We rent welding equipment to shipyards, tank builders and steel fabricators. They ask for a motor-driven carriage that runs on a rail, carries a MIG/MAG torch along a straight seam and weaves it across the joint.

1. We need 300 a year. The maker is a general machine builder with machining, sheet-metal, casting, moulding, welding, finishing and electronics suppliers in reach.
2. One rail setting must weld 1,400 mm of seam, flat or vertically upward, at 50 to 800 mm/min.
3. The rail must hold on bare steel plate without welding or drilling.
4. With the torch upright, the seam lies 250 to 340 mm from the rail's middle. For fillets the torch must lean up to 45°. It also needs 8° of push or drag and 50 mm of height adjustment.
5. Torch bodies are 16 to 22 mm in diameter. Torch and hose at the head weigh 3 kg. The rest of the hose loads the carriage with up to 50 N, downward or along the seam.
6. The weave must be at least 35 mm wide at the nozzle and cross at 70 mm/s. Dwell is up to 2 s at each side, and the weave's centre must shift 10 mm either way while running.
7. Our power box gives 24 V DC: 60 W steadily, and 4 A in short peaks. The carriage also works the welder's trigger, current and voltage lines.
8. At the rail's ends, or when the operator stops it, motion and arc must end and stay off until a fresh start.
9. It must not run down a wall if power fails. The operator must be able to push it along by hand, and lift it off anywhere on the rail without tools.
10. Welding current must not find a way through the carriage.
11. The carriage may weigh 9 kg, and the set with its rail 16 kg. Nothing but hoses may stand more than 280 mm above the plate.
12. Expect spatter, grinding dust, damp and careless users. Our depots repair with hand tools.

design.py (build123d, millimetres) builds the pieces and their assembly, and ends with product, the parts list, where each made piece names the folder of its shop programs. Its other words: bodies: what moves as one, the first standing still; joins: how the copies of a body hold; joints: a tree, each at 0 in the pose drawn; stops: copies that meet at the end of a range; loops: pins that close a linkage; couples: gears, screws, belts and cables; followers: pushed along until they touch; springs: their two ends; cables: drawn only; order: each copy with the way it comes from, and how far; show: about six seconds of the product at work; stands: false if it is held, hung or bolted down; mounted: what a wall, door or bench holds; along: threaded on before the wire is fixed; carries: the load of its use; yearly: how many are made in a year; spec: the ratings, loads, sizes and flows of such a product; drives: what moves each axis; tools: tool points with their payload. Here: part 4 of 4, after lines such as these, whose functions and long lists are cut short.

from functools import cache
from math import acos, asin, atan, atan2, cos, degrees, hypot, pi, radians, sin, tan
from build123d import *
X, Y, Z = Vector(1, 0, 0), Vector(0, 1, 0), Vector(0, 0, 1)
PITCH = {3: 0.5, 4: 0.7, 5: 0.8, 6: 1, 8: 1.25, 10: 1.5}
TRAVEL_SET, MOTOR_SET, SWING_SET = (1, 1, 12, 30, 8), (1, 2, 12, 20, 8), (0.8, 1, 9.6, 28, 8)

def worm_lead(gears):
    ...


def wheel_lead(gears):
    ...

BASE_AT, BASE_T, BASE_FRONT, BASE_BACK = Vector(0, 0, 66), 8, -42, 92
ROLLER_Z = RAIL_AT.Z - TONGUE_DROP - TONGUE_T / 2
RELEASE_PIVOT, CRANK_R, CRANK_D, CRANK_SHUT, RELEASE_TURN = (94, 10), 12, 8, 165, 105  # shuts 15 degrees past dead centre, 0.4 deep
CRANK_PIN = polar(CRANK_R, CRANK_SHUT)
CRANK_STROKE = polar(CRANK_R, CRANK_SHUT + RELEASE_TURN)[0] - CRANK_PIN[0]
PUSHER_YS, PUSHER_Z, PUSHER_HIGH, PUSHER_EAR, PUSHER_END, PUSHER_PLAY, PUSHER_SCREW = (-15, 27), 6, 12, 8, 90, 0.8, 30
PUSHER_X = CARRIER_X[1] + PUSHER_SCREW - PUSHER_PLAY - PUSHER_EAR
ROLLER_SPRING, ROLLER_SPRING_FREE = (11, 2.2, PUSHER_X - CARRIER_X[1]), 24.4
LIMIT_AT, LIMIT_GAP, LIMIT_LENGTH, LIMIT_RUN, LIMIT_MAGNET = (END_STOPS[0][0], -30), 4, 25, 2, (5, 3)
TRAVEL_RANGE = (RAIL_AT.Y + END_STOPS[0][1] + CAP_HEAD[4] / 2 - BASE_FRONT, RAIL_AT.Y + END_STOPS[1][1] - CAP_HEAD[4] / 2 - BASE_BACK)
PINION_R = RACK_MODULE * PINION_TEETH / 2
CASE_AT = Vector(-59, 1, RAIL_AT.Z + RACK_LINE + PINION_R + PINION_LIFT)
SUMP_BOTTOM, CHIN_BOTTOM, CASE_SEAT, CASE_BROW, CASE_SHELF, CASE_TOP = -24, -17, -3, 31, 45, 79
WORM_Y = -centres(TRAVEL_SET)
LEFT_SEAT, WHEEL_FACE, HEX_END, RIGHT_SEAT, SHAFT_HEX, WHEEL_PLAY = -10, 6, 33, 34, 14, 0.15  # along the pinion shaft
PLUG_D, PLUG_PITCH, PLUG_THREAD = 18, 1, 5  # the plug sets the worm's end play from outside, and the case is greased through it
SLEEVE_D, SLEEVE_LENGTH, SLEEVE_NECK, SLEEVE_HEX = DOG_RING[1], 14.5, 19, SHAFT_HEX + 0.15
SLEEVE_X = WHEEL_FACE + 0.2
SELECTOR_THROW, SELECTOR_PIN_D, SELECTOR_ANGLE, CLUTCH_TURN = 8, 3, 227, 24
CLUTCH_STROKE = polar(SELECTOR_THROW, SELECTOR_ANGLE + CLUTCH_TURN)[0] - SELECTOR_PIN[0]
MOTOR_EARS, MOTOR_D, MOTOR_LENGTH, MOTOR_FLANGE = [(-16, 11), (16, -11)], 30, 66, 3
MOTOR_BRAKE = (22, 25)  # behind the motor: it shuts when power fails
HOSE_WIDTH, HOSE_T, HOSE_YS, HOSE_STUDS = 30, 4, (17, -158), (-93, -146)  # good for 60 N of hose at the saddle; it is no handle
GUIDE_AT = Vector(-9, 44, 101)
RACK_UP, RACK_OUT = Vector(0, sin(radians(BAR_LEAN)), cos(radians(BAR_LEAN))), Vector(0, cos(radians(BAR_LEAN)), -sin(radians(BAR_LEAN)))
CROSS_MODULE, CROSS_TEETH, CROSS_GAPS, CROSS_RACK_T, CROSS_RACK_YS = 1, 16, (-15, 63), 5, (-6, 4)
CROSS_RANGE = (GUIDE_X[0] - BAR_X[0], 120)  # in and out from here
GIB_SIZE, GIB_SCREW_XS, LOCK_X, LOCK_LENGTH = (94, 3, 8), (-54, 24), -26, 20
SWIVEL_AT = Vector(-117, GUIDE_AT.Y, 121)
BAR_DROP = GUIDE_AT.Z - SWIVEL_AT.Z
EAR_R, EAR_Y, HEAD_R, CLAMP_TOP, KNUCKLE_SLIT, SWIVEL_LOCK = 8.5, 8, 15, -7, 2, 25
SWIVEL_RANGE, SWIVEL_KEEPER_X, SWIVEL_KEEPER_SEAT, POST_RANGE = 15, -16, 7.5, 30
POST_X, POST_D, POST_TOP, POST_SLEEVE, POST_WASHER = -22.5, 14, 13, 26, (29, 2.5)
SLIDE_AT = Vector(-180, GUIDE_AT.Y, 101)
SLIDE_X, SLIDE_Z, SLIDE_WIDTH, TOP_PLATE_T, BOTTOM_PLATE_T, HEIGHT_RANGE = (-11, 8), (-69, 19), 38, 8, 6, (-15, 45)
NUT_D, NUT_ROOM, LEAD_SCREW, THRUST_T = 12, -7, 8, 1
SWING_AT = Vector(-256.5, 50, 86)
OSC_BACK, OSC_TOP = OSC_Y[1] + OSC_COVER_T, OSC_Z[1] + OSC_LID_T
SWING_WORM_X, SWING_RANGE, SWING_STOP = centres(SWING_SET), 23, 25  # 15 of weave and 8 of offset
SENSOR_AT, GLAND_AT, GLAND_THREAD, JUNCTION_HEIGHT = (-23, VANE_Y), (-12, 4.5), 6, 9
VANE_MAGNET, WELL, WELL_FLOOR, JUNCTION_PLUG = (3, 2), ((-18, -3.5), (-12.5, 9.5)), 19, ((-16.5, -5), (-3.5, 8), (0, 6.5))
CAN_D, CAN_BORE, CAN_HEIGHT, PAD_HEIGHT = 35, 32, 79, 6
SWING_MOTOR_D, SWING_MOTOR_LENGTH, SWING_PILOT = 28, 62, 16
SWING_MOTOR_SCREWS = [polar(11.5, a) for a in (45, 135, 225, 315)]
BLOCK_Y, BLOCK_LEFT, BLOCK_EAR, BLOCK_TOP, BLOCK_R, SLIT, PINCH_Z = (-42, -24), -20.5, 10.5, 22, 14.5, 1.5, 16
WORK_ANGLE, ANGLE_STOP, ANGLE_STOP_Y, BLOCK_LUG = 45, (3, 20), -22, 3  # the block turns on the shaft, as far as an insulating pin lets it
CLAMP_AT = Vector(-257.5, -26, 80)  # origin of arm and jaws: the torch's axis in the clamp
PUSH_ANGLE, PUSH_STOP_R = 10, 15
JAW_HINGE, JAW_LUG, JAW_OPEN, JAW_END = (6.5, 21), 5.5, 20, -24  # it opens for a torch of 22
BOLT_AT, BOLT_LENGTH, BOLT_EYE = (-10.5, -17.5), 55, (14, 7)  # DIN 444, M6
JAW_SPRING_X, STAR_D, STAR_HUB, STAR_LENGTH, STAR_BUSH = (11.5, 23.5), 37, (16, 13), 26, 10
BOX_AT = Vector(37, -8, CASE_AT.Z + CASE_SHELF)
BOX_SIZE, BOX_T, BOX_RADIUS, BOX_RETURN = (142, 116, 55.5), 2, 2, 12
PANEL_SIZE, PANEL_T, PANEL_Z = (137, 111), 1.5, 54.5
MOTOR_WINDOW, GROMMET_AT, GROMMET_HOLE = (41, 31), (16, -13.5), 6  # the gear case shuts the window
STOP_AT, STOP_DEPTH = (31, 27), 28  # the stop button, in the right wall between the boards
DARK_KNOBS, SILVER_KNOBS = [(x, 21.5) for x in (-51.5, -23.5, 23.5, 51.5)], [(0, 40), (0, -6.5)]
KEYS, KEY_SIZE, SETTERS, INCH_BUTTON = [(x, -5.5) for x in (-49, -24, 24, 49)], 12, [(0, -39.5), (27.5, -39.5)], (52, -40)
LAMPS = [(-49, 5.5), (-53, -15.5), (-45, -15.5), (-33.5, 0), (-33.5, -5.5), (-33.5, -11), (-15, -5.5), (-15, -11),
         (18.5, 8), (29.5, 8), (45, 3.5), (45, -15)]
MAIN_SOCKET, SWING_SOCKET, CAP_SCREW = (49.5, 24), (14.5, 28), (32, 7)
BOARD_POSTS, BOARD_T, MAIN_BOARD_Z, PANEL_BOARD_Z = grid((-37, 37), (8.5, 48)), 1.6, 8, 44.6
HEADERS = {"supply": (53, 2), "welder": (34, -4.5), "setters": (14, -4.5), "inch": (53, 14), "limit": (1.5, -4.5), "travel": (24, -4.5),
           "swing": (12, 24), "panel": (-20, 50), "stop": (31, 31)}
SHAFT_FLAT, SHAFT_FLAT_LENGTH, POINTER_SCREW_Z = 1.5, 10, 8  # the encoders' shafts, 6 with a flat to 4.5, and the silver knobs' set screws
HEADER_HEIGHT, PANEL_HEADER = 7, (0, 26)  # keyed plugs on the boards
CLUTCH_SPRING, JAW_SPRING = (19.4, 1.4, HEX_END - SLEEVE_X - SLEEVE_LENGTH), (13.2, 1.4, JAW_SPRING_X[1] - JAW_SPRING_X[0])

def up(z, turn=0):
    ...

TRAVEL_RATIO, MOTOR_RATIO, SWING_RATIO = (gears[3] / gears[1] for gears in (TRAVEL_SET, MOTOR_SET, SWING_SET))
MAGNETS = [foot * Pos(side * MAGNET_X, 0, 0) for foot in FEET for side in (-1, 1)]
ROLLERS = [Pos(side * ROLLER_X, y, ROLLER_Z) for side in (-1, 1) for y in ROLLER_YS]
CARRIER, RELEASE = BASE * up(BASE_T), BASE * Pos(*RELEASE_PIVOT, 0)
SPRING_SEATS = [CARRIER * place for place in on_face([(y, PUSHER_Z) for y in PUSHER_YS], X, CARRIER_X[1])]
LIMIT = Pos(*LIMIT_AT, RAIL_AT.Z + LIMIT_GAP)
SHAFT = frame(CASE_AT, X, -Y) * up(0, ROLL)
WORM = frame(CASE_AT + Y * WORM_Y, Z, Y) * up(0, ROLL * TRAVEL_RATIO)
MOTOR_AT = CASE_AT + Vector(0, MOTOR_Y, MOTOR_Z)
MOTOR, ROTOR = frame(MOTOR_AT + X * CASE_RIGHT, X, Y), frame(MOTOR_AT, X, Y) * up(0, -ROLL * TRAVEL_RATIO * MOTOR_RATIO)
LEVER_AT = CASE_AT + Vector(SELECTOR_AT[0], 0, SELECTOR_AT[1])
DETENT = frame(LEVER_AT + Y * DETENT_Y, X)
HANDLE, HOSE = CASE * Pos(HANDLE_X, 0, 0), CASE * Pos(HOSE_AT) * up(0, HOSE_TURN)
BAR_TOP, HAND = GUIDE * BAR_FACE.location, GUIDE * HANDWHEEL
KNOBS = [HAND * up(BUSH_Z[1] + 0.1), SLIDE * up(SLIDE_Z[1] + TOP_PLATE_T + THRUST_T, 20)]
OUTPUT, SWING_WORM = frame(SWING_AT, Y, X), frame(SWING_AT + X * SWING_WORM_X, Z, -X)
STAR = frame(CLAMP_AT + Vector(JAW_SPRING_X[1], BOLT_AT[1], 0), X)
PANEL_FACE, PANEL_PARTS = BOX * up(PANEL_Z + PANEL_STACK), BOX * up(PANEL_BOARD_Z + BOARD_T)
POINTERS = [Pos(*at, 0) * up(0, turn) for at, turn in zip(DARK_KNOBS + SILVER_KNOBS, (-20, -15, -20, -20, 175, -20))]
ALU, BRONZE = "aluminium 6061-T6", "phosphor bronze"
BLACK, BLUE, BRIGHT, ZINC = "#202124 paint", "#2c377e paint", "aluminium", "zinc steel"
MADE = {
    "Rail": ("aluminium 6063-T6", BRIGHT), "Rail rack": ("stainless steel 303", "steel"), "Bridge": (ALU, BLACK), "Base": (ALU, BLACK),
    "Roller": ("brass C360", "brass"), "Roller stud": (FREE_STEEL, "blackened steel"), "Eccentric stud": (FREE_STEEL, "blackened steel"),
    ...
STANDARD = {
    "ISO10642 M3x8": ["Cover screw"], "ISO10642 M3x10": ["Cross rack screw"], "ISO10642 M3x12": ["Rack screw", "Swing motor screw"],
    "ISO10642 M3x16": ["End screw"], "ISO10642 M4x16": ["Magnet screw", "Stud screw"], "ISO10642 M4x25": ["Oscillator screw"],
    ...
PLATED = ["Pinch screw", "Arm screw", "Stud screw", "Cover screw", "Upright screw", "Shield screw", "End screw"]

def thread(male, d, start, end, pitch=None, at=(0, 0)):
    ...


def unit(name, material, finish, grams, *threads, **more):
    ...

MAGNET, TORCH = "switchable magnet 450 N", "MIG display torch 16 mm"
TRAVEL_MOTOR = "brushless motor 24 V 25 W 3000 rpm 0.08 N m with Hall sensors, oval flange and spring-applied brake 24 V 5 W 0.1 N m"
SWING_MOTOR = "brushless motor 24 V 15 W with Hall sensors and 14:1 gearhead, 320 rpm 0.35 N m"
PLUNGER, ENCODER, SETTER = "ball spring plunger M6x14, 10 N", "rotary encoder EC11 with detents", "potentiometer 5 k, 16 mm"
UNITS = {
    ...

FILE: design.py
    "Jaw pivot": unit("shoulder screw 5x10 M4", "steel", "steel", 4, thread(True, 4, -10.1, -20.1)),
    "Release grip": unit("soft grip for 8x6 flat bar", "TPE", "#d81c1c plastic", 5),
    "Stop sleeve": unit("steel spacer sleeve 4.3x7x4", "steel", ZINC, 0.7),
    "Roller washer": unit("wide washer ISO 7093 M4, 4.3x12x1", "steel", ZINC, 0.8),
    "Cap nut": unit("self-clinching lock nut M3, prevailing torque (PEM SL-M3-1)", "steel C45", ZINC, 0.3, thread(False, 3, -0.9, 1.5)),
    "Locking washer": unit("ribbed locking washer DIN 9250 S M4, 4.3x7x0.5", "spring steel", ZINC, 0.1),
    "Roller spacer": unit("bearing spacer 8x10x6", "steel", "steel", 1.3),
    "Release shim": unit("support washer DIN 988 8x14x1.2", "steel", "steel", 1),
    "Worm shim": unit("bearing shim ring 16x19x2.5", "steel", "steel", 1.6),
    "Foot bearing outer": unit("ball bearing 606-2Z 6x17x6", "bearing steel 100Cr6", "steel", 4),
    "Foot bearing inner": unit("ball bearing 606-2Z 6x17x6", "bearing steel 100Cr6", "steel", 2),
    "Wheel bush": unit("wrapped plain bush ISO 3547 12x14x15, wall series D, acetal-lined", "steel-backed acetal", "steel", 3.7),
    "Travel wheel": unit("throated worm wheel, module 1, 30 teeth, right hand, CuSn12, bore 18 H7", BRONZE, "bronze", 40),
    "Swing wheel": unit("throated worm wheel, module 0.8, 28 teeth, right hand, CuSn12, bore 12 with keyway", BRONZE, "bronze", 27),
    "Spring seat": unit("shim 12x20x1", "steel", "steel", 1.5),
    "Thrust washer": unit("bronze thrust washer 8x12.5x1", "bronze", "bronze", 0.6),
    "Top key": unit("parallel key DIN 6885 A 2x2x10", "steel", "steel", 0.3),
    "Swing key": unit("parallel key DIN 6885 A 4x4x10", "steel", "steel", 1.2),
    "Crank pin": unit("hardened dowel pin ISO 8734 8x26", "bearing steel 100Cr6", "steel", 10),
    "Diamond pin": unit("diamond locating pin 4x12, press-fit shank", "bearing steel 100Cr6", "steel", 1),
    "Selector pin": unit("hardened dowel pin ISO 8734 3x14", "bearing steel 100Cr6", "steel", 0.8),
    "Vane pin": unit("hardened dowel pin ISO 8734 4x24", "bearing steel 100Cr6", "steel", 2.3),
    "Push stop": unit("glass-epoxy pin 4x12", "FR4", "#a8734a plastic", 0.3),
    "Washer screw": unit("countersunk screw M4x12 with hexagon socket, glass-filled polyamide", "PA6", "black plastic", 0.3, thread(True, 4, -2.5, -12)),
    "Angle stop": unit("glass-epoxy pin 3x20", "FR4", "#a8734a plastic", 0.3),
    "Travel motor": unit(TRAVEL_MOTOR, "steel", "black paint", 290),
    "Travel rotor": unit(TRAVEL_MOTOR, "steel", "steel", 6),
    "Swing motor": unit(SWING_MOTOR, "steel", "steel", 200, *(thread(False, 3, 0, 7, at=at) for at in SWING_MOTOR_SCREWS)),
    "Swing rotor": unit(SWING_MOTOR, "steel", "steel", 5.5),
    "Detent": unit(PLUNGER, "steel", "blackened steel", 2, thread(True, 6, 26.7, 12.7)),
    "Detent ball": unit(PLUNGER, "steel", "steel", 0.2),
    "Ball knob": unit("ball knob 23 with M5 stud", "bakelite", "black plastic", 14, thread(True, 5, 0, -8)),
    "Handle grip": unit("ribbed rubber grip 14x21x100", "rubber", "black rubber", 22),
    "Bar lock": unit("swing-handle clamp screw M6x20", "steel", "chrome", 26, thread(True, 6, 0, -LOCK_LENGTH)),
    "Swivel lock": unit("swing-handle clamp screw M6x25", "steel", "chrome", 27, thread(True, 6, 0, -SWIVEL_LOCK)),
    "Shaft seal": unit("radial shaft seal 12x22x4 NBR", "rubber NBR", "black rubber", 3),
    "Centre sensor": unit("Hall proximity sensor M6, side sensing, 5 V", "brass", "steel", 5, thread(True, 6, 31, 20)),
    "Limit switch": unit("Hall proximity switch M6, end sensing, open collector, 5 V", "brass", "steel", 4, thread(True, 6, LIMIT_LENGTH, 0)),
    "Gland": unit("cable gland M10x1", "PA6", "black plastic", 3, thread(True, 10, 0, -GLAND_THREAD, 1)),
    "Junction plug": unit("keyed wire-to-wire plug and socket, 2 x 5 ways, 2 mm pitch, 3 A", "PA6", "white plastic", 1),
    "Grommet": unit("grommet 3 for a 6 hole in 2 mm sheet", "rubber", "black rubber", 0.2),
    "Eye bolt": unit("eye bolt DIN 444 LB M6x55", "steel", ZINC, 15, {"male": True, "d": 6, "pitch": 1, "from": [15, 0, 0], "to": [BOLT_LENGTH, 0, 0]}),
    "Star knob": unit("star knob 37 with projecting steel bush, M6 through", "bakelite", "black plastic", 27, thread(False, 6, -JAW_SPRING[2], STAR_LENGTH)),
    "Torch neck": unit(TORCH, "brass", "black plastic", 70, prop=True),
    "Torch nozzle": unit(TORCH, "copper", "steel", 50, prop=True),
    "Torch stem": unit(TORCH, "brass", "brass", 35, prop=True),
    "Board spacer": unit("hex spacer M3x35, male and female", "brass", "brass", 7, thread(True, 3, 0, -6), thread(False, 3, 35, 27)),
    "Readout": unit("two-digit LED readout with red filter, 5 V", "PC", "#c8505a plastic", 2),
    "Speed readout": unit("three-digit LED readout with red filter, 5 V", "PC", "#c8505a plastic", 3),
    "Key": unit("tactile key 6x6 with square cap", "PA6", "#a9bdd0 plastic", 1),
    "Encoder": unit(ENCODER, "zinc", "steel", 4),
    "Encoder shaft": unit(ENCODER, "aluminium", BRIGHT, 1),
    "Light pipe": unit("press-in light pipe 2.5", "PC", "#7a2430 plastic", 0.1),
    "Dark knob": unit("pointer knob 14 for 6 mm shaft", "ABS", "#55565a plastic", 2),
    "Silver knob": unit("aluminium pointer knob 14 for 6 mm shaft, tapped M3", "aluminium", BRIGHT, 5,
                        {"male": False, "d": 3, "pitch": PITCH[3], "from": [-6.6, 0, POINTER_SCREW_Z], "to": [-3, 0, POINTER_SCREW_Z]}),
    "Setter": unit(SETTER, "steel", "steel", 7, thread(True, 7, 0, 5, 0.75)),
    "Setter shaft": unit(SETTER, "aluminium", BRIGHT, 1),
    "Setter nut": unit("panel nut M7x0.75", "steel", ZINC, 1, thread(False, 7, 0, 2, 0.75)),
    "Skirted knob": unit("skirted knob 21 for 6 mm shaft", "ABS", "black plastic", 4),
    "Inch button": unit("push button 24 V 1 A, M7 bush", "PA6", "black plastic", 4, thread(True, 7, 0, 5.5, 0.75)),
    "Inch boot": unit("sealing boot with M7 nut", "rubber", "black rubber", 2, thread(False, 7, 0, 4, 0.75)),
    "Stop button": unit("latching red mushroom button 29 for a 16 hole, two break contacts, 24 V 1 A, sealed", "PA6", "#d81c1c plastic", 18,
                        thread(True, 16, 0, -10, 1)),
    "Stop nut": unit("panel nut M16x1", "steel", ZINC, 2, thread(False, 16, 0, 3, 1)),
    "Main socket": unit("circular socket GX20, 8 pins, 24 V 5 A", "zinc", "chrome", 22, thread(True, 20, 0, -10, 1)),
    "Main socket nut": unit("panel nut M20x1", "steel", ZINC, 3, thread(False, 20, 0, 3, 1)),
    "Swing socket": unit("circular socket GX16, 10 pins, 24 V 3 A", "zinc", "chrome", 12, thread(True, 16, 0, -10, 1), thread(True, 15, 4, 9, 1)),
    "Swing socket nut": unit("panel nut M16x1", "steel", ZINC, 2, thread(False, 16, 0, 3, 1)),
    "Swing plug": unit("keyed cable plug GX16, 10 pins, with boot", "PA6", "black plastic", 18, thread(False, 15, 4, 9, 1)),
    "Dust cap": unit("socket dust cap with strap", "rubber", "black rubber", 4),
}
PIECES = {name: {"folder": name.lower().replace(" ", "_"), "material": material, "finish": finish} for name, (material, finish) in MADE.items()}
PIECES |= {name: {"bought": size} for size, names in STANDARD.items() for name in names} | UNITS
for name in PLATED:
    PIECES[name]["finish"] = ZINC
PIECES["Lead screw"]["threads"] = [thread(True, LEAD_SCREW, SLIDE_Z[0] + 0.5, SLIDE_Z[1] - 2.5)]
PIECES["Worm plug"]["threads"] = [thread(True, PLUG_D, SUMP_BOTTOM, SUMP_BOTTOM + PLUG_THREAD, PLUG_PITCH)]
PIECES["Gear case"]["threads"] = [thread(False, PLUG_D, SUMP_BOTTOM, SUMP_BOTTOM + PLUG_THREAD + 0.5, PLUG_PITCH, (0, WORM_Y))]
PIECES["Junction cover"]["threads"] = [thread(False, 10, JUNCTION_HEIGHT, JUNCTION_HEIGHT - 3, 1, GLAND_AT)]
PIECES["Slide nut"]["threads"] = [{"male": False, "d": LEAD_SCREW, "pitch": PITCH[LEAD_SCREW], "from": [-NUT_D / 2, 0, 0], "to": [NUT_D / 2, 0, 0]}]


def one(*names):
    return [f"{name}-1" for name in names]


def some(name, last, first=1):
    return [f"{name}-{k}" for k in range(first, last + 1)]


def put(names, way=None, travel=30, **more):
    """A step of the order: copies, or a group, and the side from which they come."""
    names = [names if names[0] == "@" or names[-1].isdigit() else f"{names}-1"] if isinstance(names, str) else names
    return {"put": names, **({"from": list(way), "travel": travel} if way is not None else {}), **more}


def group(name, *steps):
    return {"group": name, "steps": list(steps)}


def bearing(name, k=1):
    return [f"{name} bearing outer-{k}", f"{name} bearing inner-{k}"]


def where(place):
    return list(place.position)


def side_of(place):
    return Plane(place).x_dir


def hinge(name, on, at, axis, span=None, **more):
    return {"name": name, "type": "hinge", "on": on, "moves": name, "at": list(at), "axis": list(axis), **({"range": list(span)} if span else {}), **more}


def slide(name, on, at, axis, span, **more):
    return hinge(name, on, at, axis, span, **more) | {"type": "slide"}


def roller_group(k, stud):
    return group(f"roller {k}", put(f"Roller-{k}"), put(bearing("Roller", 2 * k - 1), -Z, 10), put(f"Roller spacer-{k}", Z, 15),
                 put(bearing("Roller", 2 * k), Z, 10), put(stud, Z, 20), put(f"Roller washer-{k}", -Z, 5), put(f"Roller screw-{k}", -Z, 12))


def roller_parts(*numbers):
    return [name for k in numbers for name in (f"Roller spacer-{k}", f"Roller washer-{k}", f"Roller screw-{k}", f"Stud screw-{k}",
                                               *some("Roller bearing inner", 2 * k, 2 * k - 1))]


PUSHED_KNOBS = some("Dark knob", 4) + some("Skirted knob", 2)
BODIES = {
    "rail": one("Rail"),
    "travel": one("Base", "Release pivot", "Release shim", "Wave washer", "Gear case", "Side cover", "Top cover", "Worm plug", "Travel motor",
                  "Keeper screw", "Detent", "Detent nut", "Shield", "Near upright", "Far upright", "Handle rod", "Handle grip", "Hose bracket",
                  "Bracket washer", "Bracket screw", "Bracket nut", "Hose saddle", "Bar guide", "Gib", "Bar lock", "Pinion bush", "Box wall", "Box floor",
                  "Main board", "Panel board", "Speed readout", "Panel",
                  "Inch button", "Inch boot", "Main socket", "Main socket nut", "Swing socket", "Swing socket nut", "Swing plug", "Dust cap", "Cap screw",
                  "Cap nut", "Rating plate", "Box rim", "Gasket", "Overlay", "Grommet", "Limit switch", "Case dowel", "Diamond pin",
                  "Stop button", "Stop nut")
    + roller_parts(1, 2) + [copy for name, count in {
                      "Roller stud": 2, "Carrier screw": 3, "Case screw": 2, "Output bearing outer": 2, "Worm bearing outer": 2, "Cover screw": 2,
                      "Motor screw": 2, "Shield spacer": 4, "Shield screw": 4, "Upright screw": 8, "Dome nut": 2, "Hose stud": 2, "Wing nut": 2, "Guide screw": 4,
                      "Tie screw": 2, "Gib screw": 2, "Box screw": 4, "Locking washer": 8, "Panel post": 4, "Standoff": 4, "Board spacer": 4, "Board screw": 4,
                      "Readout": 4, "Key": 4, "Encoder": 6, "Panel screw": 4, "Light pipe": len(LAMPS), "Setter": 2,
                      "Setter nut": 2, "Rivet": 4}.items() for copy in some(name, count)],
    **{f"roller {k}": [f"Roller-{k}", *some("Roller bearing outer", 2 * k, 2 * k - 1)] for k in range(1, 5)},
    "carrier": one("Roller carrier") + some("Eccentric stud", 2) + some("Pusher screw", 2) + some("Roller spring", 2) + roller_parts(3, 4),
    "pusher": one("Pusher"),
    "release": one("Release lever", "Crank pin", "Release grip"),
    "pinion": one("Pinion shaft", "Pinion", "Pinion pin", "Spring seat", "Clutch spring") + some("Output bearing inner", 2),
    "travel wheel": one("Travel wheel", "Clutch hub", "Wheel bush"),
    "dog sleeve": one("Dog sleeve"),
    "worm shaft": one("Worm shaft", "Top wheel", "Top key") + some("Worm bearing inner", 2),
    "travel rotor": one("Travel rotor", "Motor worm", "Worm set screw"),
    "clutch": one("Selector", "Selector pin", "Clutch lever", "Lever pin", "Lever stop", "Ball knob"),
    "detent": one("Detent ball"),
    "cross": one("Cross bar", "Cross rack", "Bar stop", "Swivel keeper") + some("Cross rack screw", 3),
    "handwheel": one("Cross pinion", "Lobed knob", "Knob screw"),
    "swivel": one("Knuckle", "Lock washer", "Swivel lock", "Post washer", "Post screw"),
    "post": one("Slide bracket", "Slider", "Slide nut") + some("Slider screw", 4),
    "height": one("Slide body", "Top plate", "Bottom plate", "Oscillator bracket", "Oscillator case", "Oscillator cover", "Oscillator lid", "Swing motor",
                  "Motor can", "Foot bearing outer", "Head bearing outer", "Shaft seal", "Centre sensor", "Junction cover", "Gland",
                  "Junction plug", "Worm shim", "Slide gib", "Front sheet")
    + some("End screw", 4) + some("Carry screw", 4) + some("Oscillator screw", 4) + some("Lid screw", 3) + some("Swing motor screw", 4)
    + some("Can screw", 2) + some("Swing bearing outer", 2) + some("Junction screw", 2) + some("Slide gib screw", 4),
    "height knob": ["Lead screw-1", "Lobed knob-2", "Knob screw-2", *some("Thrust washer", 2)],
    "swing rotor": one("Swing rotor", "Swing worm", "Swing set screw", "Foot bearing inner", "Head bearing inner"),
    "swing": one("Swing shaft", "Swing wheel", "Swing key", "Vane pin", "Vane magnet", "Angle stop", "End washer", "Washer screw") + some("Swing bearing inner", 2),
    "work angle": one("Swing block", "Block screw", "Swing arm", "Pinch washer", "Pinch screw") + some("Insulator", 2) + some("Arm screw", 2),
    "push angle": one("Fixed jaw", "Push stop", "Bolt pin", "Torch neck", "Torch nozzle", "Torch stem") + ["End washer-2", "Washer screw-2"],
    "eye bolt": one("Eye bolt", "Jaw spring"),
    "jaw": one("Moving jaw", "Jaw pivot"),
    "star knob": one("Star knob"),
    **{f"encoder {k}": [f"Encoder shaft-{k}", f"Dark knob-{k}"] for k in range(1, 5)},
    **{f"encoder {k + 4}": [f"Encoder shaft-{k + 4}", f"Silver knob-{k}", f"Silver knob screw-{k}"] for k in (1, 2)},
    **{f"setter {k}": [f"Setter shaft-{k}", f"Skirted knob-{k}"] for k in (1, 2)},
    **{f"magnet {k}": [f"Magnet knob-{k}"] for k in range(1, 9)},
}
JOINTS = [
    slide("travel", "rail", (0, 0, ROLLER_Z), Y, TRAVEL_RANGE),
    slide("cross", "travel", GUIDE_AT, -X, (-CROSS_RANGE[0], CROSS_RANGE[1]), holds_by=one("Gib", "Cross bar")),
    # 45 N on the toggle gives 1.7 kN at the ears and 4 kN on the spigot; at a friction of 0.15 that holds 12 N m against 2.3 of head and torch.
    hinge("swivel", "cross", SWIVEL_AT + Z * BAR_DROP, X, (-SWIVEL_RANGE, SWIVEL_RANGE), after={"height": HEIGHT_RANGE[1]}, holds_by=one("Knuckle", "Cross bar")),
    hinge("post", "swivel", SWIVEL_AT + X * POST_X, Z, (-POST_RANGE, POST_RANGE), holds_by=one("Post washer", "Slide bracket")),
    slide("height", "post", SLIDE_AT, Z, HEIGHT_RANGE, after={"work angle": WORK_ANGLE}),
    hinge("swing", "height", SWING_AT, Y, (-SWING_RANGE, SWING_RANGE)),
    hinge("work angle", "swing", SWING_AT + Y * sum(BLOCK_Y) / 2, Y, (0, WORK_ANGLE), holds_by=one("Insulator", "Swing shaft")),
    hinge("push angle", "work angle", CLAMP_AT, X, (-PUSH_ANGLE, PUSH_ANGLE), holds_by=["Insulator-2", "Fixed jaw-1"]),
    hinge("pinion", "travel", CASE_AT, X), hinge("travel wheel", "travel", CASE_AT, X),
    hinge("worm shaft", "travel", where(WORM), Z), hinge("travel rotor", "travel", MOTOR_AT, X),
    hinge("clutch", "travel", LEVER_AT, -Y, (0, CLUTCH_TURN), holds_by=one("Detent ball", "Selector")),
    slide("dog sleeve", "pinion", CASE_AT + X * (SLEEVE_X + SLEEVE_LENGTH / 2), X, (0, CLUTCH_STROKE)),
    slide("detent", "travel", where(DETENT * up(13.4)), X, (0, 0.9)),
    hinge("release", "travel", where(RELEASE), Z, (0, RELEASE_TURN), holds_by=one("Wave washer", "Release lever")),
    slide("pusher", "travel", where(CARRIER * Pos(PUSHER_X, sum(PUSHER_YS) / 2, PUSHER_Z)), X, (-CRANK_R - CRANK_PIN[0], CRANK_STROKE)),
    slide("carrier", "pusher", where(SPRING_SEATS[0] * up(PUSHER_SCREW - PUSHER_EAR / 2)), X, (-PUSHER_PLAY, PUSHER_PLAY)),
    *(hinge(f"roller {k}", "travel" if k < 3 else "carrier", where(roller), Z) for k, roller in enumerate(ROLLERS, 1)),
    hinge("handwheel", "travel", where(HAND), RACK_UP), hinge("height knob", "height", SLIDE_AT, Z), hinge("swing rotor", "height", where(SWING_WORM), Z),
    hinge("eye bolt", "push angle", CLAMP_AT + Vector(*BOLT_AT, 0), Z, (-90, 0), after={"star knob": 16 * 360}, holds_by=one("Star knob", "Moving jaw")),
    hinge("star knob", "eye bolt", where(STAR), X, (0, 34 * 360), holds_by=one("Jaw spring", "Star knob"), comes_out=True) | {"type": "screw", "pitch": PITCH[6]},
    hinge("jaw", "push angle", CLAMP_AT + Vector(*JAW_HINGE, 0), Z, (0, JAW_OPEN), after={"star knob": 16 * 360}, holds_by=one("Star knob", "Moving jaw")),
    *(hinge(f"encoder {k}", "travel", where(PANEL_FACE * Pos(*at, 0)), Z) for k, at in enumerate(DARK_KNOBS + SILVER_KNOBS, 1)),
    *(hinge(f"setter {k}", "travel", where(PANEL_FACE * Pos(*at, 0)), Z, (-150, 150)) for k, at in enumerate(SETTERS, 1)),
    *(hinge(f"magnet {k}", "rail", where(magnet), Z, (0, 180)) for k, magnet in enumerate(MAGNETS, 1)),
]
PRESSED = [
    *((f"Roller bearing outer-{k}", f"Roller-{(k + 1) // 2}") for k in range(1, 9)),
    *((f"{name} bearing inner-{k}", f"{shaft}-1") for name, shaft in (("Output", "Pinion shaft"), ("Worm", "Worm shaft"), ("Swing", "Swing shaft")) for k in (1, 2)),
    *(one(*pair) for pair in (
        ("Crank pin", "Release lever"), ("Release grip", "Release lever"), ("Pinion pin", "Pinion"), ("Selector pin", "Selector"), ("Lever pin", "Selector"),
        ("Lever stop", "Clutch lever"), ("Handle grip", "Handle rod"), ("Pinion bush", "Bar guide"), ("Vane pin", "Swing shaft"), ("Shaft seal", "Oscillator case"),
        ("Case dowel", "Gear case"), ("Diamond pin", "Gear case"), ("Cap nut", "Box wall"), ("Bolt pin", "Fixed jaw"),
        ("Travel wheel", "Clutch hub"), ("Wheel bush", "Clutch hub"), ("Foot bearing outer", "Oscillator case"), ("Head bearing inner", "Swing worm"))),
    *((copy, f"{seat}-1") for name, count, seat in (("Panel post", 4, "Box rim"), ("Hose stud", 2, "Hose bracket"),
                                                    ("Standoff", 4, "Box floor"), ("Light pipe", len(LAMPS), "Panel")) for copy in some(name, count)),
    *zip(PUSHED_KNOBS, some("Encoder shaft", 4) + some("Setter shaft", 2)),
]
ON_PANEL_BOARD = some("Readout", 4) + one("Speed readout") + some("Key", 4) + some("Encoder", 6)
JOINS = [[*pair, "press"] for pair in PRESSED] + [[copy, "Panel board-1", "solder"] for copy in ON_PANEL_BOARD] + [
    [*one("Box wall", "Box floor"), "weld"],  # TIG seam, ground flush
    [*one("Box rim", "Box wall"), "weld"],
    [*one("Swing block", "Insulator"), "clamp"], ["Swing arm-1", "Insulator-2", "clamp"],
    *([*one(*pair), "glue"] for pair in (("Overlay", "Panel"), ("Gasket", "Box rim"), ("Junction plug", "Oscillator case"), ("Front sheet", "Oscillator case"))),  # self-adhesive
    [*one("Vane magnet", "Vane pin"), "glue"], *([magnet, "Rail-1", "glue"] for magnet in some("Limit magnet", 2)),  # epoxy, south pole out
    [*one("Angle stop", "Swing shaft"), "glue"], [*one("Push stop", "Fixed jaw"), "glue"],  # epoxy
    # Removable thread locker keeps the adjusters as they are set, and seals the grease in.
    [*one("Worm plug", "Gear case"), "glue"], [*one("Centre sensor", "Oscillator lid"), "glue"],
    *([screw, "Slide body-1", "glue"] for screw in some("Slide gib screw", 4)),
]
ORDER = [
    group("track", put("Rail"), put("Rail rack", Z, 15), put(some("Rack screw", 16), Z, 20), put(some("Stop sleeve", 2), Z, 10),
          put(some("End stop", 2), Z, 15), put(some("Limit magnet", 2), Z, 8), put(some("Bridge", 4), -Z, 10), put(some("Bridge screw", 8), -Z, 35),
          *(put([f"Magnet-{k}", f"Magnet knob-{k}"], -Z, 25) for k in range(1, 9)), put(some("Magnet screw", 16), Z, 20)),
    put("@track"),
    *(roller_group(k, stud) for k, stud in enumerate(some("Roller stud", 2) + some("Eccentric stud", 2), 1)),
    group("wheel", put("Clutch hub"), put("Wheel bush", X, 20), put("Travel wheel", -X, 16)),
    group("output", put("Pinion shaft"), put("Dog sleeve", X, 65), put("Clutch spring", X, 50), put("Spring seat", X, 35), put(bearing("Output", 2), X, 35),
          put("@wheel", -X, 30), put(bearing("Output", 1), -X, 12)),
    group("travel motor", put(one("Travel motor", "Travel rotor")), put("Motor worm", -X, 30), put("Worm set screw", side_of(ROTOR), 8)),
    group("selector", put("Selector"), put("Selector pin", Y, 15)),
    group("lever", put("Clutch lever"), put("Lever stop", Y, 14), put("Ball knob", -X, 12)),
    group("gearbox", put("Gear case"), put(one("Case dowel", "Diamond pin"), -Z, 12), put("@output", -X, 95), put("Pinion", X, 28), put("Pinion pin", side_of(SHAFT), 22),
          put("Side cover", -X, 20), put("Worm shaft", Z, 100, lead=worm_lead(TRAVEL_SET), at=where(WORM)), put("@travel motor", X, 37),
          put(some("Motor screw", 2), X, 12), put("Top wheel", Z, 26, lead=wheel_lead(MOTOR_SET), at=where(WORM)), put("Top key", Z, 24),
          put(bearing("Worm", 1), -Z, 14), put(bearing("Worm", 2), Z, 12),  # both ends of the shaft are open, to back it against the press
          put("Top cover", Z, 14), put(some("Cover screw", 2), Z, 12), put("Worm plug", -Z, 10), put("@selector", -Y, 44), put("Keeper screw", X, 15),
          put(one("Detent", "Detent ball"), X, 15), put("Detent nut", X, 8), put("Near upright", -Y, 10), put(some("Upright screw", 4), -Y, 14),
          put("@lever", -Y, 30), put("Lever pin", Z, 15),
          put(some("Shield spacer", 4), -X, 10), put("Shield", -X, 10), put(some("Shield screw", 4), -X, 38)),
    # The bush is pressed in over the pinion while the guide lies alone in a tilted nest. The knob then keeps the pinion up, clear of the bar's flat.
    group("guide", put("Bar guide"), put("Cross pinion", RACK_UP, 32), put("Pinion bush", RACK_UP, 40), put("Lobed knob", RACK_UP, 24), put("Knob screw", X, 10)),
    group("chassis", put("Base"), put("Limit switch", Z, 14), put("@roller 1", -Z, 10), put("@roller 2", -Z, 10), put(some("Stud screw", 2), Z, 20),
          put("@guide", Z, 10), put(some("Guide screw", 4), -Z, 20), put("@gearbox", Z, 60), put(some("Case screw", 2), -Z, 25), put(some("Tie screw", 2), Y, 65)),
    put("@chassis", -X, 130),
    group("carrier", put("Roller carrier"), put("@roller 3", -Z, 10), put("@roller 4", -Z, 10), put(some("Stud screw", 4, 3), Z, 20),
          put(some("Roller spring", 2), X, 30), put("Pusher", X, 10), put(some("Pusher screw", 2), X, 42)),
    put("@carrier", X, 85), put(some("Carrier screw", 3), Z, 22),
    group("release", put("Release lever"), put("Crank pin", Z, 10), put("Release grip", -Y, 32)),
    put("@release", -Z, 24), put("Wave washer", -Z, 5), put("Release shim", -Z, 5), put("Release pivot", -Z, 18),
    group("bar", put("Cross bar"), put("Cross rack", RACK_UP, 10), put(some("Cross rack screw", 3), RACK_UP, 14)),
    # The rack turns the free pinion as the bar goes in; the stop screw follows it.
    put("@bar", -X, 290), put("Gib", X, 100), put(some("Gib screw", 2), Y, 15), put("Bar lock", Y, 32), put("Bar stop", RACK_UP, 14),
    group("rim", put("Box rim"), put(some("Panel post", 4), -Z, 8)),
    group("box", put("Box wall"), put("@rim", Z, 10), put("Box floor", -Z, 58), put(some("Standoff", 4), -Z, 10), put("Rating plate", -Y, 5),
          put(some("Rivet", 4), -Y, 8), put("Main socket", -Y, 14), put("Main socket nut", Y, 12), put("Cap nut", Y, 8), put("Dust cap", -Y, 20),
          put("Cap screw", -Y, 20), put("Grommet", -Z, 6)),
    put("@box", X, 100), put(some("Locking washer", 8, 5), Z, 5), put(some("Box screw", 4), Z, 12),
    put("Main board", path=[[0, 0, 28], [0, -9, 0], [0, 0, 27]]), put("Swing socket", Y, 14), put("Swing socket nut", path=[[0, -11, 0], [0, 0, 45]]),
    put("Stop button", X, 34), put("Stop nut", path=[[-28, 0, 0], [0, 0, 45]]),
    put(some("Board spacer", 4), Z, 50),
    group("panel board", put("Panel board"), put(ON_PANEL_BOARD[:9], Z, 5), *(put([f"Encoder-{k}", f"Encoder shaft-{k}"], Z, 5) for k in range(1, 7))),
    put("@panel board", path=[[0, -9, 0], [0, 0, 15]]), put(some("Board screw", 4), Z, 10), put("Gasket", Z, 6),
    group("panel", put("Panel"), put(some("Light pipe", len(LAMPS)), Z, 10), put("Overlay", Z, 5), *(put([f"Setter-{k}", f"Setter shaft-{k}"], -Z, 18) for k in (1, 2)),
          put(some("Setter nut", 2), Z, 16), put("Inch button", -Z, 12), put("Inch boot", Z, 10)),
    put("@panel", Z, 25), put(some("Panel screw", 4), Z, 12), put(some("Silver knob", 2), Z, 16),
    *(put(f"Silver knob screw-{k}", -side_of(knob), 8) for k, knob in enumerate(POINTERS[4:], 1)), put(PUSHED_KNOBS, Z, 16),
    group("handle", put("Handle rod"), put("Handle grip", -Y, 115)),
    put("@handle", Y, 14), put("Far upright", Y, 13), put(some("Locking washer", 4), Y, 5), put(some("Upright screw", 8, 5), Y, 14),
    put("Dome nut-1", -Y, 12), put("Dome nut-2", Y, 12),
    group("hose bracket", put("Hose bracket"), put(some("Hose stud", 2), -Z, 18), put("Hose saddle", Z, 16), put(some("Wing nut", 2), Z, 14)),
    put("@hose bracket", Z, 10), put("Bracket washer", Z, 5), put("Bracket screw", Z, 18), put("Bracket nut", -Z, 8),
    put("Knuckle", -X, 36), put("Swivel keeper", -Y, 20), put("Lock washer", Y, 5), put("Swivel lock", Y, 30),
    group("swing worm", put("Swing worm"), put(bearing("Head"), Z, 8)),
    group("swing motor", put("Oscillator lid"), put(one("Swing motor", "Swing rotor"), Z, 22), put(some("Swing motor screw", 4), -Z, 18),
          put("Worm shim", -Z, 12), put("@swing worm", -Z, 14), put("Swing set screw", -X, 8)),
    group("swing shaft", put("Swing shaft"), put("Vane pin", -X, 28), put("Vane magnet", -X, 5), put("Swing key", -Z, 8), put("Swing wheel", -Y, 52),
          put(bearing("Swing", 1), -Y, 40), put(bearing("Swing", 2), Y, 12)),
    group("oscillator", put("Oscillator case"), put(bearing("Foot"), Z, 44), put("@swing shaft", Y, 58), put("Oscillator cover", Y, 12), put("Shaft seal", -Y, 26), put("Front sheet", -Y, 26),
          put("Angle stop", -Z, 16), put("@swing motor", Z, 44, lead=worm_lead(SWING_SET), at=where(SWING_WORM)), put("Junction plug", Z, 12),
          put(some("Lid screw", 3), Z, 14), put("Centre sensor", Z, 32), put("Motor can", Z, 72), put("Can screw-1", X, 10), put("Can screw-2", Y, 10),
          put("Junction cover", Z, 15), put(some("Junction screw", 2), Z, 22), put("Gland", Z, 10)),
    group("slider", put("Slider"), put("Slide nut", X, 24), put("Lead screw", Z, 95), put("Slide bracket", X, 10), put(some("Slider screw", 4), X, 14)),
    group("jaws", put("Fixed jaw"), put("Push stop", -X, 10), put("Eye bolt", -Y, 15), put("Bolt pin", Z, 22), put(one("Torch neck", "Torch nozzle", "Torch stem"), X, 30),
          put("Moving jaw", X, 55),
          put("Jaw pivot", -Z, 22), put("Jaw spring", X, 40), put("Star knob", X, 36)),
    group("head", put("Slide body"), put("Bottom plate", -Z, 10), put(some("End screw", 4, 3), -Z, 18), put("@slider", Z, 95), put("Slide gib", Z, 95),
          put(some("Slide gib screw", 4), Y, 10), put("Thrust washer-1", Z, 28),
          put("Top plate", Z, 30), put(some("End screw", 2), Z, 18), put("Thrust washer-2", Z, 22), put("Lobed knob-2", Z, 22),
          put("Knob screw-2", side_of(KNOBS[1]), 8), put("Oscillator bracket", -X, 10), put(some("Carry screw", 4), -X, 18), put("@oscillator", -Y, 50),
          put(some("Oscillator screw", 4), Y, 28), put("Swing block", -Y, 24), put("Insulator-1", -Y, 24), put("End washer-1", -Y, 5), put("Washer screw-1", -Y, 15), put("Block screw", X, 27), put("Swing arm", -X, 10),
          put(some("Arm screw", 2), -X, 18), put("Insulator-2", X, 20), put("@jaws", X, 22), put("Pinch washer", Z, 5), put("Pinch screw", Z, 27),
          put("End washer-2", -X, 5), put("Washer screw-2", -X, 15)),
    put("@head", Z, 20), put("Post washer", Z, 5), put("Post screw", Z, 18), put("Swing plug", Y, 10),
]


def cable(d, finish, *runs):
    """runs: (body, origin, points); a point is a place from that origin and, after it, the cable's direction there."""
    return {"d": d, "finish": finish, "through": [[body, list(origin + Vector(p[:3])), list(Vector(p[3:]).normalized())] for body, origin, points in runs for p in points]}


def header(name, way, aside=0):
    return (HEADERS[name][0] + aside, HEADERS[name][1], MAIN_BOARD_Z + BOARD_T + HEADER_HEIGHT, 0, 0, way)


def in_box(d, finish, *points):
    return cable(d, finish, ("travel", BOX_AT, points))


SOCKET_BACK, SADDLE_WAY = 10 - BOX_SIZE[1] / 2, -side_of(HOSE)

PLUG_TOP, LEAD_Z = WELL_FLOOR + JUNCTION_PLUG[2][1], OSC_TOP + 3.5
MOTOR_TOP = OSC_TOP + PAD_HEIGHT + SWING_MOTOR_LENGTH
# Rails: 24 V, 4 A from the power box, by the main socket and a 4 A fuse on the main board; 5 V, 1 A from that board's step-down converter.
# Travel motor and its Hall sensors: bridge U3, which a shunt limits to 1.5 A, and inputs of U1, by the travel harness.
# Motor brake (0.2 A): a switch on the main board, by the same harness; it opens the brake only while latch U5 is set.
# Swing motor (1 A), its Hall sensors and the centre sensor: bridge U4, limited to 2 A, and inputs of U1, by the swing harness, the grey cable
# and the junction plug.
# Readouts, lamps, encoders and keys: the panel board, by the ribbon.
# Stop: the stop key, the stop button's break contacts, and the limit switch by its own lead, clear latch U5.
# That puts both bridges to sleep, lets the motor brake shut and opens the trigger relay's circuit,
# and they stay so until the controller gives a new start pulse. It reads the limit switch too, and then lets the carriage only back off.
# Trigger relay, current and voltage setters and inch button: to the welding source, by the welder harness and the main socket.
CABLES = [
    cable(6, "#b9bcc0 plastic",
          ("travel", BOX_AT, [(SWING_SOCKET[0], BOX_SIZE[1] / 2 + 66, SWING_SOCKET[1], 0, 1, 0)]),
          ("travel", Vector(), [(28, 150, 173, -1, 0.3, 0.6), (-14, 146, 196, -1, -0.5, 0.5), (-33, 92, 217, -0.15, -1, 0.2), (-41, 38, 226, -0.2, -1, 0.1),
                                (-55, -14, 231, -0.3, -1, 0.05)]),
          ("travel", (HOSE * Pos(0, sum(HOSE_STUDS) / 2, HOSE_T + 3.2)).position, [(*SADDLE_WAY * s, *SADDLE_WAY) for s in (-12, 16)]),
          ("cross", Vector(), [(-172, -99, 178, -1, 0, -0.5)]),
          ("height", Vector(), [(-209, -12, 185, -0.6, 1, 0), (-256, 32, 179, -0.7, 0.8, -0.35)]),
          ("height", SWING_AT, [(*GLAND_AT, OSC_TOP + JUNCTION_HEIGHT + 13, 0, 0, -1), (*GLAND_AT, PLUG_TOP, 0, 0, -1)])),
    in_box(3, "red plastic", (MAIN_SOCKET[0] + 4, SOCKET_BACK, MAIN_SOCKET[1], 0, 1, 0), (53, -12, 30, 0, 1, 0), header("supply", -1)),
    in_box(3, "black plastic", (MAIN_SOCKET[0] - 4, SOCKET_BACK, MAIN_SOCKET[1], 0, 1, 0), (36, -18, 30, -0.2, 1, 0), header("welder", -1)),
    in_box(3.5, "black plastic", (*(MOTOR * up(MOTOR_LENGTH + MOTOR_BRAKE[1])).position - BOX_AT, 1, 0, 0), (28, -16, 27, -0.2, 1, 0.3), header("travel", -1)),
    cable(3, "black plastic", ("travel", LIMIT.position, [(0, 0, LIMIT_LENGTH, 0, 0, 1), (22, 1, LIMIT_LENGTH + 18, 1, 0, 0)]),
          ("travel", BOX_AT, [(*GROMMET_AT, -2, 0, 0, 1), (*GROMMET_AT, 18, 0, 0, 1), (9, -12, 30, -1, 1, 0), header("limit", -1)])),
    in_box(3, "black plastic", header("swing", 1), (SWING_SOCKET[0], BOX_SIZE[1] / 2 - 10, SWING_SOCKET[1], 0, 1, 0)),
    in_box(1, "grey plastic", header("panel", 1), (*PANEL_HEADER, PANEL_BOARD_Z - HEADER_HEIGHT, 0, 0, 1)),
    in_box(2, "red plastic", (BOX_SIZE[0] / 2 - STOP_DEPTH, *STOP_AT, -1, 0, 0), header("stop", -1)),
    *(in_box(2, "blue plastic", (*at, PANEL_Z - 10, 0, 0, -1), (at[0] / 2 + 7, -20, 36, 0, 1, -0.1), header("setters", -1)) for at in SETTERS),
    *(in_box(1.2, "yellow plastic", (INCH_BUTTON[0] + side, INCH_BUTTON[1], PANEL_Z - 14, 0, 0, -1), (55 + side, -25, 35, 0, 1, 0), (54 + side, 2, 35, 0, 1, 0),
             header("inch", -1, side)) for side in (-2, 2)),
    # The swing motor's leads are two flat cables: three phases, and five Hall wires.
    *(cable(1.2, "black plastic", ("height", SWING_AT, [
        (SWING_WORM_X - 9, y, MOTOR_TOP, 0, 0, 1), (SWING_WORM_X - 15, y, MOTOR_TOP, 0, 0, -1), (SWING_WORM_X - 15, y, LEAD_Z + 3.5, 0, 0, -1),
        (SWING_WORM_X - 19, y, LEAD_Z - 0.5, -1, 0, 0), (-7, y - 1.5, PLUG_TOP, 0, 0, -1)])) for y in (-0.7, 0.7)),
    cable(1, "black plastic", ("height", SWING_AT, [(*SENSOR_AT, OSC_TOP + 2, 0, -1, 1), (-20, 0, LEAD_Z, 1, -1, 0), (-15, -2, PLUG_TOP, 0, 0, -1)])),
]

product = {
    "name": "Rail-guided oscillating welding carriage",
    "yearly": 300,
    "pieces": PIECES,
    "bodies": BODIES,
    "joins": JOINS,
    "joints": JOINTS,
    "stops": [
        {"joint": joint, "at": at, "between": pair} for joint, at, pair in (
            ("travel", TRAVEL_RANGE[0], ["Base-1", "End stop-1"]), ("travel", TRAVEL_RANGE[1], ["Base-1", "End stop-2"]),
            ("cross", -CROSS_RANGE[0], one("Knuckle", "Bar guide")), ("cross", CROSS_RANGE[1], one("Bar stop", "Bar guide")),
            ("swivel", -SWIVEL_RANGE, one("Knuckle", "Swivel keeper")), ("swivel", SWIVEL_RANGE, one("Knuckle", "Swivel keeper")),
            ("post", -POST_RANGE, one("Slide bracket", "Knuckle")), ("post", POST_RANGE, one("Slide bracket", "Knuckle")),
            ("work angle", 0, one("Swing block", "Angle stop")), ("work angle", WORK_ANGLE, one("Swing block", "Angle stop")),
            ("height", HEIGHT_RANGE[0], one("Top plate", "Slider")), ("height", HEIGHT_RANGE[1], one("Bottom plate", "Slide nut")),
            ("push angle", -PUSH_ANGLE, one("Push stop", "Swing arm")), ("push angle", PUSH_ANGLE, one("Push stop", "Swing arm")),
            ("clutch", 0, one("Lever stop", "Gear case")), ("clutch", CLUTCH_TURN, one("Lever stop", "Gear case")),
            ("release", 0, one("Crank pin", "Base")), ("release", RELEASE_TURN, one("Crank pin", "Base")),
            ("jaw", 0, one("Moving jaw", "Torch neck")), ("star knob", 0, one("Star knob", "Moving jaw")))],
    "loops": [{"between": ["pusher", "release"], "type": "slot", "at": where(RELEASE * Pos(*CRANK_PIN, BASE_T + 4)), "axis": list(Z), "along": list(Y)}],
    "couples": [
        {"follows": "pinion", "drive": "travel", "ratio": -degrees(1 / PINION_R), "between": one("Pinion", "Rail rack")},
        # With the clutch lever down the dogs part, and the pinion runs free of the travel wheel
        {"follows": "travel wheel", "drive": "pinion", "ratio": 1, "between": one("Clutch hub", "Dog sleeve")},
        {"follows": "worm shaft", "drive": "travel wheel", "ratio": TRAVEL_RATIO, "between": one("Worm shaft", "Travel wheel")},
        {"follows": "travel rotor", "drive": "worm shaft", "ratio": -MOTOR_RATIO, "between": one("Motor worm", "Top wheel")},
        {"follows": "swing rotor", "drive": "swing", "ratio": SWING_RATIO, "between": one("Swing worm", "Swing wheel")},
        {"follows": "handwheel", "drive": "cross", "ratio": -degrees(2 / (CROSS_MODULE * CROSS_TEETH)), "between": one("Cross pinion", "Cross rack")},
        {"follows": "height knob", "drive": "height", "ratio": 360 / PITCH[LEAD_SCREW], "between": one("Lead screw", "Slide nut")},
        *({"follows": f"roller {k}", "drive": "travel", "between": [f"Roller-{k}", "Rail-1"], "friction": True} for k in range(1, 5)),
    ],
    "followers": [{"joint": "dog sleeve", "between": one("Dog sleeve", "Selector pin"), "toward": -1},
                  {"joint": "carrier", "between": ["Roller-3", "Rail-1"], "toward": -1},
                  {"joint": "detent", "between": one("Detent ball", "Selector"), "toward": -1}],
    "springs": [
        {"copy": "Clutch spring-1", "from": ["dog sleeve", where(SHAFT * up(SLEEVE_X + SLEEVE_LENGTH))], "to": ["pinion", where(SHAFT * up(HEX_END))]},
        *({"copy": f"Roller spring-{k}", "from": ["carrier", where(seat)], "to": ["pusher", where(seat * up(ROLLER_SPRING[2]))]}
          for k, seat in enumerate(SPRING_SEATS, 1)),
        {"copy": "Jaw spring-1", "from": ["jaw", where(STAR * up(-JAW_SPRING[2]))], "to": ["star knob", where(STAR)]}],
    # Travel: 0.08 N m at the 1.5 A limit x 300 x 0.25 efficiency on a 13.5 mm radius is 440 N; 3000 rpm gives 850 mm/min.
    # Swing: 0.35 N m x 28 x 0.4 efficiency is 3.9 N m, and twice that at the 2 A limit; 320 rpm gives 68 degrees a second.
    # At the rated loads the throated wheels' flanks bear about 360 and 430 MPa.
    "drives": [{"joint": "travel", "by": one("Travel motor", "Travel rotor"), "rated": 350, "peak": 440, "speed": 800 / 60, "brake": True},
               {"joint": "swing", "by": one("Swing motor", "Swing rotor"), "rated": 3.5, "peak": 7, "speed": 60, "brake": False}],
    "tools": [{"on": "Fixed jaw-1", "at": list(CLAMP_AT), "payload_kg": 3}],
    "cables": CABLES,
    "order": ORDER,
    "show": [{"move": {"cross": 70, "height": 30, "post": 15, "swivel": 5}, "seconds": 1},
             {"move": {"work angle": 40, "push angle": 8, "height": -8, "post": 0, "swivel": 0}, "seconds": 0.9},
             {"move": {"work angle": 0, "height": 0, "cross": 20}, "seconds": 0.8},
             *({"move": {"travel": 12 * k, "swing": 15 * (-1) ** k}, "seconds": 0.7, "steady": True} for k in range(1, 7))],
    "carries": [{"on": ["Torch neck-1"], "newtons": 30}],
    "stands": False,
    "mounted": some("Magnet", 8),  # they cling to the steel work, and nothing bolts them
    # 8 kg of carriage, and an estimated 6.2 kg of rail, rack and magnet feet
    "spec": {"grams": 14200, "volts": 24, "watts": 60},
}
